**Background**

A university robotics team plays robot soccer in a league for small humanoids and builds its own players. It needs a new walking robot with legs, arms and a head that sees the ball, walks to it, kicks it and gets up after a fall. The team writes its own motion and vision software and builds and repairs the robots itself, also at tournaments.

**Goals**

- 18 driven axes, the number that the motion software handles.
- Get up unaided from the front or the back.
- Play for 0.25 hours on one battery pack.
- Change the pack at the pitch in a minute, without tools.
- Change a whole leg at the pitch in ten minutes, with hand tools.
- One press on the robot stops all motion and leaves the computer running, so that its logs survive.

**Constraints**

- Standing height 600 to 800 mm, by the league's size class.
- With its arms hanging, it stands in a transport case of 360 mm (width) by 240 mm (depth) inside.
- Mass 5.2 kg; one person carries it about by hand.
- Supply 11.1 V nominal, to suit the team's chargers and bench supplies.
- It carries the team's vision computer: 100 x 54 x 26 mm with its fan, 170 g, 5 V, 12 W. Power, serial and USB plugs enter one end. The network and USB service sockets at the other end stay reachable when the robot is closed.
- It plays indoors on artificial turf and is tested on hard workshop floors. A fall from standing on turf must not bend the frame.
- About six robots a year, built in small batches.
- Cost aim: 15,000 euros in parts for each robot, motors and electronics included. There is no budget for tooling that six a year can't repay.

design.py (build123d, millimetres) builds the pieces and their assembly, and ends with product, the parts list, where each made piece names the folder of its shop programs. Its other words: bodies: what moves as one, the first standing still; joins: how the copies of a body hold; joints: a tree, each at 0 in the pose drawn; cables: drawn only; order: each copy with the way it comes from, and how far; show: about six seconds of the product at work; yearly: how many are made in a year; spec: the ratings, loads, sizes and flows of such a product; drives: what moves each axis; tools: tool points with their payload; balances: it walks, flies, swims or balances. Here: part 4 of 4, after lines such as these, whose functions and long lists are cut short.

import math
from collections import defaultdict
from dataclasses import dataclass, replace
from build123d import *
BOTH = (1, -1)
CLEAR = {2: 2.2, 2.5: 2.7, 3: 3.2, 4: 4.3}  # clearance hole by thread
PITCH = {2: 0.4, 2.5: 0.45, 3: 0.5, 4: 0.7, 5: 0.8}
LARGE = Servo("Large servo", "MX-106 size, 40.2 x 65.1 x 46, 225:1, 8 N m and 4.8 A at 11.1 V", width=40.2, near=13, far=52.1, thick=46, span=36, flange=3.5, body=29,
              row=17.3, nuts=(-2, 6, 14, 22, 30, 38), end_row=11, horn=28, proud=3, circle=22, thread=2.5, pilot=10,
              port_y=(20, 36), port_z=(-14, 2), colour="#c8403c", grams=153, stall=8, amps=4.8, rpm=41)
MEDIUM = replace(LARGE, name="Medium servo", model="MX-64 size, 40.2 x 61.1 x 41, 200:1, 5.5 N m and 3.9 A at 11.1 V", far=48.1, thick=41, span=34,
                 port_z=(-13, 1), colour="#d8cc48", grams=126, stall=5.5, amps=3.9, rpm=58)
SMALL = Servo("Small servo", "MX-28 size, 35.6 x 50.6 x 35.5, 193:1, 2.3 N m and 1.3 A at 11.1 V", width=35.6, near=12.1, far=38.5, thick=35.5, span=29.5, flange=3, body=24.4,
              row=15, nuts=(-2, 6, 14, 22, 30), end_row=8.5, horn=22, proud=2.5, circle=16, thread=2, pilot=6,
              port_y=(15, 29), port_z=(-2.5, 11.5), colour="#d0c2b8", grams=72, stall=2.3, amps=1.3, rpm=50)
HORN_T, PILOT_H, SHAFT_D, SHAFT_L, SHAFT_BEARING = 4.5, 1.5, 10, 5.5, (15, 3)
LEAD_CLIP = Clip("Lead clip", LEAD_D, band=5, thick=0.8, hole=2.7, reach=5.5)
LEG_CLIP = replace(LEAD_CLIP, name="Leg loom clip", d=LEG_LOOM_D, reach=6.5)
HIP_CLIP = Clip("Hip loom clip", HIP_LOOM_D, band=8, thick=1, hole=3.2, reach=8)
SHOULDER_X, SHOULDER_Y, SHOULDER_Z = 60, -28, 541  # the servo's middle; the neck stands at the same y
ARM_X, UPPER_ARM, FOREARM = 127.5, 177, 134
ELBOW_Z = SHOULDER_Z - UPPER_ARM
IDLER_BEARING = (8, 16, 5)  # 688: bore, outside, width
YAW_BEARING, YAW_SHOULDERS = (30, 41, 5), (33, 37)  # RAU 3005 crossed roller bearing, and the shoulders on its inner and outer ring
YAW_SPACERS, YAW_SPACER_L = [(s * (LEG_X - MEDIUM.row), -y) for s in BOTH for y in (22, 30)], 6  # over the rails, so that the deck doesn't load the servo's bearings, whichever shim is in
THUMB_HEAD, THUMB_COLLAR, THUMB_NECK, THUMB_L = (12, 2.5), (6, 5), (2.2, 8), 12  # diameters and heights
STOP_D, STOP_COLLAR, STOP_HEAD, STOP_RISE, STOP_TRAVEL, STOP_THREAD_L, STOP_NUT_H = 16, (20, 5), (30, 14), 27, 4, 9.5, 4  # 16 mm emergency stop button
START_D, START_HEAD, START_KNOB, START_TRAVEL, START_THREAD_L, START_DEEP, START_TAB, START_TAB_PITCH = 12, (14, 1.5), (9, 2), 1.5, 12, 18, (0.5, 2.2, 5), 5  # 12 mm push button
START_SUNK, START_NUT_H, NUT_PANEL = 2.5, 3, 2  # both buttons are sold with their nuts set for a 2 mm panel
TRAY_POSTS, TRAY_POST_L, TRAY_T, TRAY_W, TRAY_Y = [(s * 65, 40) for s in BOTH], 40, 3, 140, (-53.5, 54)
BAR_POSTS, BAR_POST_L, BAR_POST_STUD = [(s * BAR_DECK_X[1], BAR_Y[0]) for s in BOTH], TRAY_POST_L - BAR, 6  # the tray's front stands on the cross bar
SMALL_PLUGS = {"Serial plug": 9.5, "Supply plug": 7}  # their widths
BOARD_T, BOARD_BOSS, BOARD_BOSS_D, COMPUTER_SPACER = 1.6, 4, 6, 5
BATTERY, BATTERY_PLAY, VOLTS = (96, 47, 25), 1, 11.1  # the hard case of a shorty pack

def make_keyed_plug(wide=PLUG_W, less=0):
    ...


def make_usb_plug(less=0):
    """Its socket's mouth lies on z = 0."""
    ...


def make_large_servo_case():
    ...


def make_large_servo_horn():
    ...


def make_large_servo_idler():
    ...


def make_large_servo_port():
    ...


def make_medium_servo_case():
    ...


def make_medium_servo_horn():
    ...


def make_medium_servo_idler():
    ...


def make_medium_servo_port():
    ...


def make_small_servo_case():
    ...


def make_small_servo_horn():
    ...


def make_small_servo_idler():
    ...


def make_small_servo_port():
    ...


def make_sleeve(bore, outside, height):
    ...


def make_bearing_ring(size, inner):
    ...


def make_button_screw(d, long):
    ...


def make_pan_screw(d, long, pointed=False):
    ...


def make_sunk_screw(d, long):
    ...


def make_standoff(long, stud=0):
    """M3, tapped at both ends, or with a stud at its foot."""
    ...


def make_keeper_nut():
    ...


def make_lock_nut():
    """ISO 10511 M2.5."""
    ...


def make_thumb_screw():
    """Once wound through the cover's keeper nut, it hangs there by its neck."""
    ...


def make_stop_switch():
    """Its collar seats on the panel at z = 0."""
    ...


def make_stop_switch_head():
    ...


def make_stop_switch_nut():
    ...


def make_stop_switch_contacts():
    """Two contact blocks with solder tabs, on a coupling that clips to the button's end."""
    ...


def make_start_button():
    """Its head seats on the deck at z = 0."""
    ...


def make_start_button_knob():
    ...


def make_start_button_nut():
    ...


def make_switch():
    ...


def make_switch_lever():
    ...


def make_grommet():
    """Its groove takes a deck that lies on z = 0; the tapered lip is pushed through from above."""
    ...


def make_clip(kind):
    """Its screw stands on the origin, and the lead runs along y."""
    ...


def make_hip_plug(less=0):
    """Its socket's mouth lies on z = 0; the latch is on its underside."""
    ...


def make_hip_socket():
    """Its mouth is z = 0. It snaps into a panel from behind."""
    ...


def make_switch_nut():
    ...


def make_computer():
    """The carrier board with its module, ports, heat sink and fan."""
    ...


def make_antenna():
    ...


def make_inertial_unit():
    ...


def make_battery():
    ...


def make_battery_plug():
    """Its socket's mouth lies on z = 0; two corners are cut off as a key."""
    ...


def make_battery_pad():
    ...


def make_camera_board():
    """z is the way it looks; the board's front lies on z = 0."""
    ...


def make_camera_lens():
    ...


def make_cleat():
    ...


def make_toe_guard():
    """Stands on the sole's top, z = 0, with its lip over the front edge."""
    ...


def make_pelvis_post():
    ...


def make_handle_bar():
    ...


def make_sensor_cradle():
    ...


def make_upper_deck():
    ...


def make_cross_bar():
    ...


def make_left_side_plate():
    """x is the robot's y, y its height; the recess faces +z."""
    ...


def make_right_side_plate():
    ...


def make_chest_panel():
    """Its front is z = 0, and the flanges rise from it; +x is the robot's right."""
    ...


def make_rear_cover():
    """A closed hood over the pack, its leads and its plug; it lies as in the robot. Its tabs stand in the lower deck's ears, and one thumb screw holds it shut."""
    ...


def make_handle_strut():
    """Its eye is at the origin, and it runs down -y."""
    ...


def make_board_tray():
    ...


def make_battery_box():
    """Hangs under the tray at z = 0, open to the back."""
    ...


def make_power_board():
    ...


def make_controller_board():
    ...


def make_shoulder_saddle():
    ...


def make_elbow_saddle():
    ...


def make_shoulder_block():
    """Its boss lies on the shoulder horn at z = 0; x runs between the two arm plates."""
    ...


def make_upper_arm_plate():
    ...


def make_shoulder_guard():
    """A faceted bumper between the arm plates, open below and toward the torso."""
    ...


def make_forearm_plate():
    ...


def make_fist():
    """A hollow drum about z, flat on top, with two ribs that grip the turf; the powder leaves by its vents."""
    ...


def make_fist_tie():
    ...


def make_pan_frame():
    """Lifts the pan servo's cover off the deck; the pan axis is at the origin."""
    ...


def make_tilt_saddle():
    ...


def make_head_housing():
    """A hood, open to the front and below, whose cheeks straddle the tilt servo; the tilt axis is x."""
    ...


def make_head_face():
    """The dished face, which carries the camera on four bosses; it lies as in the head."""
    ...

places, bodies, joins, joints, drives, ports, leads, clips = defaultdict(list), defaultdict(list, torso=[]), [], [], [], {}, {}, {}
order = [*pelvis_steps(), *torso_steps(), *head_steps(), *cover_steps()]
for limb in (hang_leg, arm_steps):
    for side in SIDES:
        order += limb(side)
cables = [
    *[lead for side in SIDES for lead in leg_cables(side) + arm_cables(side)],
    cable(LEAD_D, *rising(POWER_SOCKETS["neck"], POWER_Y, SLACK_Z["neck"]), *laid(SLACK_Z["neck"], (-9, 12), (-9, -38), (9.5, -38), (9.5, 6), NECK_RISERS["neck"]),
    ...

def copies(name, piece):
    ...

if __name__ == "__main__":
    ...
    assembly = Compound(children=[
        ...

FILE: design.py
        *copies("Upper deck", make_upper_deck()),  # Upper deck
        *copies("Cross bar", make_cross_bar()),  # Cross bar
        *copies("Left side plate", make_left_side_plate()),  # Left side plate
        *copies("Right side plate", make_right_side_plate()),  # Right side plate
        *copies("Board tray", make_board_tray()),  # Board tray
        *copies("Handle strut", make_handle_strut()),  # Handle strut
        *copies("Shoulder saddle", make_shoulder_saddle()),  # Shoulder saddle
        *copies("Shoulder block", make_shoulder_block()),  # Shoulder block
        *copies("Elbow saddle", make_elbow_saddle()),  # Elbow saddle
        *copies("Forearm plate", make_forearm_plate()),  # Forearm plate
        *copies("Pan frame", make_pan_frame()),  # Pan frame
        *copies("Tilt saddle", make_tilt_saddle()),  # Tilt saddle
        *copies("Upper arm plate", make_upper_arm_plate()),  # Upper arm plate
        *copies("Handle bar", make_handle_bar()),  # Handle bar
        *copies("Chest panel", make_chest_panel()),  # Chest panel
        *copies("Rear cover", make_rear_cover()),  # Rear cover
        *copies("Pelvis post", make_pelvis_post()),  # Pelvis post
        *copies("Cleat", make_cleat()),  # Cleat
        *copies("Toe guard", make_toe_guard()),  # Toe guard
        *copies("Shoulder guard", make_shoulder_guard()),  # Shoulder guard
        *copies("Fist", make_fist()),  # Fist
        *copies("Fist tie", make_fist_tie()),  # Fist tie
        *copies("Head housing", make_head_housing()),  # Head housing
        *copies("Head face", make_head_face()),  # Head face
        *copies("Sensor cradle", make_sensor_cradle()),  # Sensor cradle
        *copies("Battery box", make_battery_box()),  # Battery box
        *copies("Power board", make_power_board()),  # Power board
        *copies("Controller board", make_controller_board()),  # Controller board
        *copies("Large servo case", make_large_servo_case()),  # Large servo case
        *copies("Large servo horn", make_large_servo_horn()),  # Large servo horn
        *copies("Large servo idler", make_large_servo_idler()),  # Large servo idler
        *copies("Large servo port", make_large_servo_port()),  # Large servo port
        *copies("Medium servo case", make_medium_servo_case()),  # Medium servo case
        *copies("Medium servo horn", make_medium_servo_horn()),  # Medium servo horn
        *copies("Medium servo idler", make_medium_servo_idler()),  # Medium servo idler
        *copies("Medium servo port", make_medium_servo_port()),  # Medium servo port
        *copies("Small servo case", make_small_servo_case()),  # Small servo case
        *copies("Small servo horn", make_small_servo_horn()),  # Small servo horn
        *copies("Small servo idler", make_small_servo_idler()),  # Small servo idler
        *copies("Small servo port", make_small_servo_port()),  # Small servo port
        *copies("Bus plug", make_keyed_plug()),  # Bus plug
        *copies("Hip socket", make_hip_socket()),  # Hip socket
        *copies("Hip plug", make_hip_plug()),  # Hip plug
        *copies("Serial plug", make_keyed_plug(SMALL_PLUGS["Serial plug"])),  # Serial plug
        *copies("Supply plug", make_keyed_plug(SMALL_PLUGS["Supply plug"])),  # Supply plug
        *copies("USB plug", make_usb_plug()),  # USB plug
        *copies("Idler bearing inner ring", make_bearing_ring(IDLER_BEARING, inner=True)),  # Idler bearing inner ring
        *copies("Idler bearing outer ring", make_bearing_ring(IDLER_BEARING, inner=False)),  # Idler bearing outer ring
        *copies("Yaw bearing inner ring", make_bearing_ring(YAW_BEARING, inner=True)),  # Yaw bearing inner ring
        *copies("Yaw bearing outer ring", make_bearing_ring(YAW_BEARING, inner=False)),  # Yaw bearing outer ring
        *copies("Camera board", make_camera_board()),  # Camera board
        *copies("Camera lens", make_camera_lens()),  # Camera lens
        *copies("Computer", make_computer()),  # Computer
        *copies("Antenna", make_antenna()),  # Antenna
        *copies("Inertial unit", make_inertial_unit()),  # Inertial unit
        *copies("Battery", make_battery()),  # Battery
        *copies("Battery plug", make_battery_plug()),  # Battery plug
        *copies("Balance plug", make_keyed_plug()),  # Balance plug
        *copies("Battery pad", make_battery_pad()),  # Battery pad
        *copies("Main switch", make_switch()),  # Main switch
        *copies("Main switch lever", make_switch_lever()),  # Main switch lever
        *copies("Stop switch", make_stop_switch()),  # Stop switch
        *copies("Stop switch head", make_stop_switch_head()),  # Stop switch head
        *copies("Stop switch nut", make_stop_switch_nut()),  # Stop switch nut
        *copies("Stop switch contacts", make_stop_switch_contacts()),  # Stop switch contacts
        *copies("Start button", make_start_button()),  # Start button
        *copies("Start button knob", make_start_button_knob()),  # Start button knob
        *copies("Start button nut", make_start_button_nut()),  # Start button nut
        *copies("Grommet", make_grommet()),  # Grommet
        *copies("Lead clip", make_clip(LEAD_CLIP)),  # Lead clip
        *copies("Leg loom clip", make_clip(LEG_CLIP)),  # Leg loom clip
        *copies("Hip loom clip", make_clip(HIP_CLIP)),  # Hip loom clip
        *copies("Switch nut", make_switch_nut()),  # Switch nut
        *copies("Tray post", make_standoff(TRAY_POST_L)),  # Tray post
        *copies("Bar post", make_standoff(BAR_POST_L, BAR_POST_STUD)),  # Bar post
        *copies("Keeper nut", make_keeper_nut()),  # Keeper nut
        *copies("Lock nut", make_lock_nut()),  # Lock nut
        *copies("Thumb screw", make_thumb_screw()),  # Thumb screw
        *copies("Yaw spacer", make_sleeve(CLEAR[2.5], 5, YAW_SPACER_L)),  # Yaw spacer
        *copies("Computer spacer", make_sleeve(CLEAR[3], 6, COMPUTER_SPACER)),  # Computer spacer
        *copies("Screw M2.5x4", make_button_screw(2.5, 4)),  # Screw M2.5x4
        *copies("Screw M2.5x5", make_button_screw(2.5, 5)),  # Screw M2.5x5
        *copies("Screw M2.5x6", make_button_screw(2.5, 6)),  # Screw M2.5x6
        *copies("Screw M2.5x8", make_button_screw(2.5, 8)),  # Screw M2.5x8
        *copies("Screw M2.5x10", make_button_screw(2.5, 10)),  # Screw M2.5x10
        *copies("Screw M2.5x12", make_button_screw(2.5, 12)),  # Screw M2.5x12
        *copies("Screw M2.5x16", make_button_screw(2.5, 16)),  # Screw M2.5x16
        *copies("Screw M3x8", make_button_screw(3, 8)),  # Screw M3x8
        *copies("Screw M3x10", make_button_screw(3, 10)),  # Screw M3x10
        *copies("Screw M3x16", make_button_screw(3, 16)),  # Screw M3x16
        *copies("Screw M3x20", make_button_screw(3, 20)),  # Screw M3x20
        *copies("Screw M4x12", make_button_screw(4, 12)),  # Screw M4x12
        *copies("Screw M5x6", make_button_screw(5, 6)),  # Screw M5x6
        *copies("Screw M2x6", make_pan_screw(2, 6)),  # Screw M2x6
        *copies("Chest screw", make_button_screw(3, 8)),  # Chest screw
        *copies("Cleat screw", make_sunk_screw(4, 20)),  # Cleat screw
        *copies("Housing screw", make_sunk_screw(3, 10)),  # Housing screw
        *copies("Face screw", make_pan_screw(2.2, 9.5, pointed=True)),  # Face screw
        *copies("Tapping screw 2.2x6.5", make_pan_screw(2.2, 6.5, pointed=True)),  # Tapping screw 2.2x6.5
        *copies("Tapping screw 2.2x9.5", make_pan_screw(2.2, 9.5, pointed=True)),  # Tapping screw 2.2x9.5
        *copies("Tapping screw 2.9x9.5", make_pan_screw(2.9, 9.5, pointed=True)),  # Tapping screw 2.9x9.5
    ])


def made(folder, material, finish):
    return {"folder": folder, "material": material, "finish": finish}


def tapped(d, places, z0, z1):
    return [{"male": False, "d": d, "pitch": PITCH[d], "from": [x, y, z0], "to": [x, y, z1]} for x, y in places]


def male(d, pitch, z0, z1):
    return [{"male": True, "d": d, "pitch": pitch, "from": [0, 0, z0], "to": [0, 0, z1]}]


def female(d, pitch, z0, z1):
    return [{**male(d, pitch, z0, z1)[0], "male": False}]


def servo_pieces(servo):
    """One bought unit: case with motor, gears, bearings, encoder and driver; horn; idler; connector block."""
    unit, horn_grams = {"bought": f"RS-485 bus servo, {servo.model}"}, round(servo.grams / 14)
    nuts = [t for s in BOTH for t in tapped(2.5, servo.flange_holes, s * servo.span / 2, s * (servo.span / 2 - servo.flange))]
    horn = {**unit, "material": "aluminium", "finish": "aluminium", "threads": tapped(servo.thread, servo.horn_holes, servo.face, servo.face - HORN_T)}
    return {f"{servo.name} case": {**unit, "material": "PA6-GF30", "finish": "#232120 plastic", "grams": servo.grams - horn_grams - 4, "threads": nuts},
            f"{servo.name} horn": {**horn, "grams": horn_grams}, f"{servo.name} idler": {**horn, "grams": horn_grams - 2},
            f"{servo.name} port": {**unit, "material": "PA6", "finish": f"{servo.colour} plastic", "grams": 4}}


PLATE, BENT, BRIGHT, DARK, GREEN, BLACK = "aluminium 6061-T6", "aluminium 5052-H32", "aluminium", "#524a45 anodised aluminium", "#3fe02a plastic", "#34312e plastic"
YAW_BEARING_NAME = "crossed roller bearing RAU 3005, 30 x 41 x 5, 2.1 kN static"
CAMERA_NAME = "USB board camera 32 x 32 with M12 lens, 5 V 1 W"
BATTERY_NAME = "lithium polymer shorty pack 3S 11.1 V 3000 mAh 30C, hard case 96 x 47 x 25, with AWG 12 leads to an XT90 plug and a balance lead"
MAIN_SWITCH_NAME, START_NAME = "toggle switch M6, on-off, 3 A", "panel push button 12 mm, momentary, raised, 2 A"
STOP_SWITCH_NAME = "emergency stop button 16 mm, 30 mm head, twist release, 2 NC"
LENS_THREAD = {"d": 12, "pitch": 0.5, "from": [0, 0, 7], "to": [0, 0, 2]}

product = {
    "name": "Soccer biped, 18 axes",
    "yearly": 6,
    "pieces": {
        **{name: made(name.lower().replace(" ", "_"), PLATE, BRIGHT) for name in (
            "Left sole", "Right sole", "Ankle base", "Ankle tongue", "Hip tongue", "Hip base", "Idler saddle", "Idler ring", "Pairing frame", "Shin plate", "Thigh plate",
            "Knee mount", "Yaw hub", "Pelvis", "Lower deck", "Upper deck", "Cross bar", "Left side plate", "Right side plate", "Handle strut",
            "Shoulder saddle", "Shoulder block", "Forearm plate", "Pan frame", "Tilt saddle", "Yaw housing", "Shoulder bar", "Inner shin plate", "Inner thigh plate", "Fist tie")},
        "Yaw shim": made("yaw_shim", BENT, BRIGHT),
        "Elbow saddle": made("elbow_saddle", PLATE, DARK),
        "Upper arm plate": made("upper_arm_plate", PLATE, DARK),
        "Handle bar": made("handle_bar", PLATE, DARK),
        "Chest panel": made("chest_panel", BENT, DARK),
        "Rear cover": made("rear_cover", "PA12", BLACK),
        "Pelvis post": made("pelvis_post", "brass C360", "brass"),
        "Cleat": made("cleat", "acetal (POM)", "#4a4440 plastic"),
        "Toe guard": made("toe_guard", "PETG", GREEN),
        "Shoulder guard": made("shoulder_guard", "PA12", GREEN),
        "Fist": made("fist", "PA12", BLACK),
        "Loom bridge": made("loom_bridge", "PA12", BLACK),
        "Socket bracket": made("socket_bracket", "PA12", BLACK),
        "Stop pod": made("stop_pod", "PETG", "yellow plastic"),
        "Head housing": made("head_housing", "PA12", BLACK),
        "Head face": made("head_face", "PA12", BLACK),
        "Sensor cradle": made("sensor_cradle", "PETG", "#8c8078 plastic"),
        "Board tray": made("board_tray", "PETG", BLACK),
        "Battery box": made("battery_box", "PETG", BLACK),
        "Power board": made("power_board", "FR4", "green plastic"),
        "Controller board": made("controller_board", "FR4", "green plastic"),
        **servo_pieces(LARGE), **servo_pieces(MEDIUM), **servo_pieces(SMALL),
        "Bus plug": {"bought": "keyed 4-pin plug, 2.5 pitch, the servo maker's own", "material": "PA6", "finish": "black plastic", "grams": 0.4},
        "Hip socket": {"bought": "Micro-Fit 3.0 panel socket 2 x 6 with snap ears (43020-1200), 5 A a contact", "material": "PA6", "finish": "black plastic", "grams": 2},
        "Hip plug": {"bought": "Micro-Fit 3.0 latching plug 2 x 6 (43025-1200), 5 A a contact", "material": "PA6", "finish": "black plastic", "grams": 1.6},
        "Serial plug": {"bought": "keyed 3-pin plug, 2.5 pitch", "material": "PA6", "finish": "white plastic", "grams": 0.3},
        "Supply plug": {"bought": "keyed 2-pin plug, 2.5 pitch, 3 A", "material": "PA6", "finish": "white plastic", "grams": 0.2},
        "USB plug": {"bought": "USB-A plug, moulded on the camera's lead", "material": "PVC", "finish": "black plastic", "grams": 6},
        "Idler bearing inner ring": {"bought": "BEARING 688"},
        "Idler bearing outer ring": {"bought": "BEARING 688"},
        "Yaw bearing inner ring": {"bought": YAW_BEARING_NAME, "material": "bearing steel", "finish": "ground steel", "grams": 7},
        "Yaw bearing outer ring": {"bought": YAW_BEARING_NAME, "material": "bearing steel", "finish": "ground steel", "grams": 10},
        "Camera board": {"bought": CAMERA_NAME, "material": "FR4", "finish": "green plastic", "grams": 8, "threads": [{"male": False, **LENS_THREAD}]},
        "Camera lens": {"bought": CAMERA_NAME, "material": "aluminium", "finish": "#e6dcd4 paint", "grams": 7, "threads": [{"male": True, **LENS_THREAD}]},
        "Computer": {"bought": "embedded vision computer 100 x 54 with heat sink, fan, Ethernet, USB and WLAN, 5 V 12 W", "material": "aluminium", "finish": "black paint", "grams": 170},
        "Antenna": {"bought": "self-adhesive WLAN antenna 22 x 9 with coaxial lead", "material": "FR4", "finish": "black plastic", "grams": 1},
        "Inertial unit": {"bought": "six-axis inertial sensor module, serial, 5 V 0.3 W", "material": "aluminium", "finish": "aluminium", "grams": 18},
        "Battery": {"bought": BATTERY_NAME, "material": "lithium polymer", "finish": "blue plastic", "grams": 215},
        "Battery plug": {"bought": BATTERY_NAME, "material": "PA6", "finish": "yellow plastic", "grams": 8},
        "Balance plug": {"bought": BATTERY_NAME, "material": "PA6", "finish": "white plastic", "grams": 0.4},
        "Battery pad": {"bought": "self-adhesive foam pad 40 x 16 x 8", "material": "foam", "finish": "black foam", "grams": 1},
        "Main switch": {"bought": MAIN_SWITCH_NAME, "material": "brass", "finish": "nickel plated", "grams": 3.5, "threads": male(6, 0.75, -2.5, 5)},
        "Main switch lever": {"bought": MAIN_SWITCH_NAME, "material": "brass", "finish": "nickel plated", "grams": 0.5},
        "Stop switch": {"bought": STOP_SWITCH_NAME, "material": "PA6", "finish": "black plastic", "grams": 5, "threads": male(STOP_D, 1, -STOP_THREAD_L, -0.5)},
        "Stop switch head": {"bought": STOP_SWITCH_NAME, "material": "PA6", "finish": "red plastic", "grams": 6},
        "Stop switch nut": {"bought": STOP_SWITCH_NAME, "material": "PA6", "finish": "grey plastic", "grams": 1.5, "threads": female(STOP_D, 1, -NUT_PANEL - STOP_NUT_H, -NUT_PANEL)},
        "Stop switch contacts": {"bought": STOP_SWITCH_NAME, "material": "PA6", "finish": "grey plastic", "grams": 5},
        "Start button": {"bought": START_NAME, "material": "stainless steel 304", "finish": "stainless steel", "grams": 5, "threads": male(START_D, 0.75, 0, -START_THREAD_L)},
        "Start button knob": {"bought": START_NAME, "material": "stainless steel 304", "finish": "stainless steel", "grams": 0.8},
        "Start button nut": {"bought": START_NAME, "material": "brass", "finish": "nickel plated", "grams": 1.1, "threads": female(START_D, 0.75, -NUT_PANEL, -NUT_PANEL - START_NUT_H)},
        "Grommet": {"bought": "push-in rubber grommet, slit, for a 14 hole in 3 mm, bore 9", "material": "rubber", "finish": "black rubber", "grams": 0.8},
        **{kind.name: {"bought": f"nylon P-clip for a {kind.d} mm lead, band {kind.band} x {kind.thick}, hole {kind.hole}", "material": "PA6", "finish": "black plastic", "grams": grams}
           for kind, grams in ((LEAD_CLIP, 0.1), (LEG_CLIP, 0.15), (HIP_CLIP, 0.4))},
        "Switch nut": {"bought": "panel nut M6 x 0.75, 8 across flats", "material": "brass", "finish": "nickel plated", "grams": 0.5, "threads": female(6, 0.75, 0, 2)},
        "Tray post": {"bought": "hexagon standoff M3 x 40, female-female, 5.5 across flats, aluminium", "material": "aluminium", "finish": "aluminium", "grams": 2.5,
                      "threads": female(3, 0.5, 0, 8) + female(3, 0.5, TRAY_POST_L, TRAY_POST_L - 8)},
        "Bar post": {"bought": "male-female hexagon standoff M3 x 30 + 6, 5.5 across flats, aluminium", "material": "aluminium", "finish": "aluminium", "grams": 2.1,
                     "threads": male(3, 0.5, 0, -BAR_POST_STUD) + female(3, 0.5, BAR_POST_L, BAR_POST_L - 8)},
        "Keeper nut": {"bought": "ISO4032 M3", "finish": "stainless steel"},
        "Lock nut": {"bought": "ISO10511 M2.5", "finish": "stainless steel"},
        "Thumb screw": {"bought": "captive knurled thumb screw M3 x 12, with collar and waisted shank, head 12 x 7.5", "material": "stainless steel 303", "finish": "stainless steel",
                        "grams": 3.5, "threads": male(3, 0.5, -THUMB_NECK[1], -THUMB_L)},
        "Yaw spacer": {"bought": "aluminium round spacer M2.5 x 6, plain, outside 5", "material": "aluminium", "finish": "black paint", "grams": 0.25},
        "Computer spacer": {"bought": "round spacer M3 x 5, bore 3.2, outside 6, nylon", "material": "PA6", "finish": "white plastic", "grams": 0.1},
        **{f"Screw {size}": {"bought": f"ISO7380 {size}", "finish": "stainless steel"} for size in ("M2.5x4", "M2.5x5", "M2.5x6", "M2.5x8", "M2.5x10", "M2.5x12", "M2.5x16", "M3x8", "M3x10", "M3x16", "M3x20", "M4x12", "M5x6")},
        "Screw M2x6": {"bought": "ISO7045 M2x6", "finish": "blackened steel"},
        "Chest screw": {"bought": "ISO7380 M3x8", "finish": "blackened steel"},
        "Cleat screw": {"bought": "ISO10642 M4x20", "finish": "stainless steel"},
        "Housing screw": {"bought": "ISO10642 M3x10", "finish": "stainless steel"},
        "Face screw": {"bought": "TAPPING 2.2x9.5", "finish": "blackened steel"},
        **{f"Tapping screw {size}": {"bought": f"TAPPING {size}", "finish": "blackened steel"} for size in ("2.2x6.5", "2.2x9.5", "2.9x9.5")},
    },
    "bodies": dict(bodies),
    "joins": joins,
    "joints": sorted(joints, key=lambda joint: "holds_by" in joint),  # the 18 driven axes, then the three switches
    "drives": drives,  # standing on one leg asks 3.3 to 3.8 N m of a hip roll: that is short-time duty, a step or a kick; walking asks 1.7 rms
    "cables": cables,
    "order": order,
    "balances": True,

    "tools": [{"on": f"Fist-{n}", "at": [s * ARM_X, SHOULDER_Y, ELBOW_Z - FOREARM], "payload_kg": 0} for n, s in ((1, 1), (2, -1))],
    "show": [
        {"move": {"head pan": 50, "head tilt": 25, "left elbow": 50, "right elbow": 50}, "seconds": 0.7},
        {"move": {"head pan": -45, "right hip pitch": 40, "right knee": 70, "right ankle pitch": 30, "right hip yaw": -15, "right hip roll": 4, "right ankle roll": -4,
                  "left shoulder": 30, "right shoulder": -25}, "seconds": 0.9},
        {"move": {"head pan": 0, "head tilt": 45, "right hip pitch": 0, "right knee": 0, "right ankle pitch": 0, "right hip yaw": 0, "right hip roll": 0, "right ankle roll": 0,
                  "left shoulder": 0, "right shoulder": 0}, "seconds": 0.7},
        {"move": {"left hip pitch": -15, "left knee": 85, "left ankle pitch": 20, "left hip roll": 3, "left ankle roll": -3, "left shoulder": 35, "right shoulder": -25}, "seconds": 0.9},
        {"move": {"left hip pitch": 60, "left knee": 15, "left ankle pitch": -10, "left hip yaw": 4, "left shoulder": -50, "right shoulder": 45, "head tilt": 10}, "seconds": 0.5},
        {"move": {"left hip pitch": 0, "left knee": 0, "left ankle pitch": 0, "left hip yaw": 0, "left hip roll": 0, "left ankle roll": 0,
                  "left shoulder": 0, "right shoulder": 0, "head tilt": 0}, "seconds": 0.6},
        {"move": {"left shoulder": 140, "right shoulder": 140, "left elbow": 30, "right elbow": 30, "head tilt": -15}, "seconds": 0.9},
        {"move": {"left shoulder": 0, "right shoulder": 0, "left elbow": 0, "right elbow": 0, "head tilt": 0}, "seconds": 1.1},
    ],
    "spec": {"grams": 5200, "volts": VOLTS, "run_hours": 0.25},
}
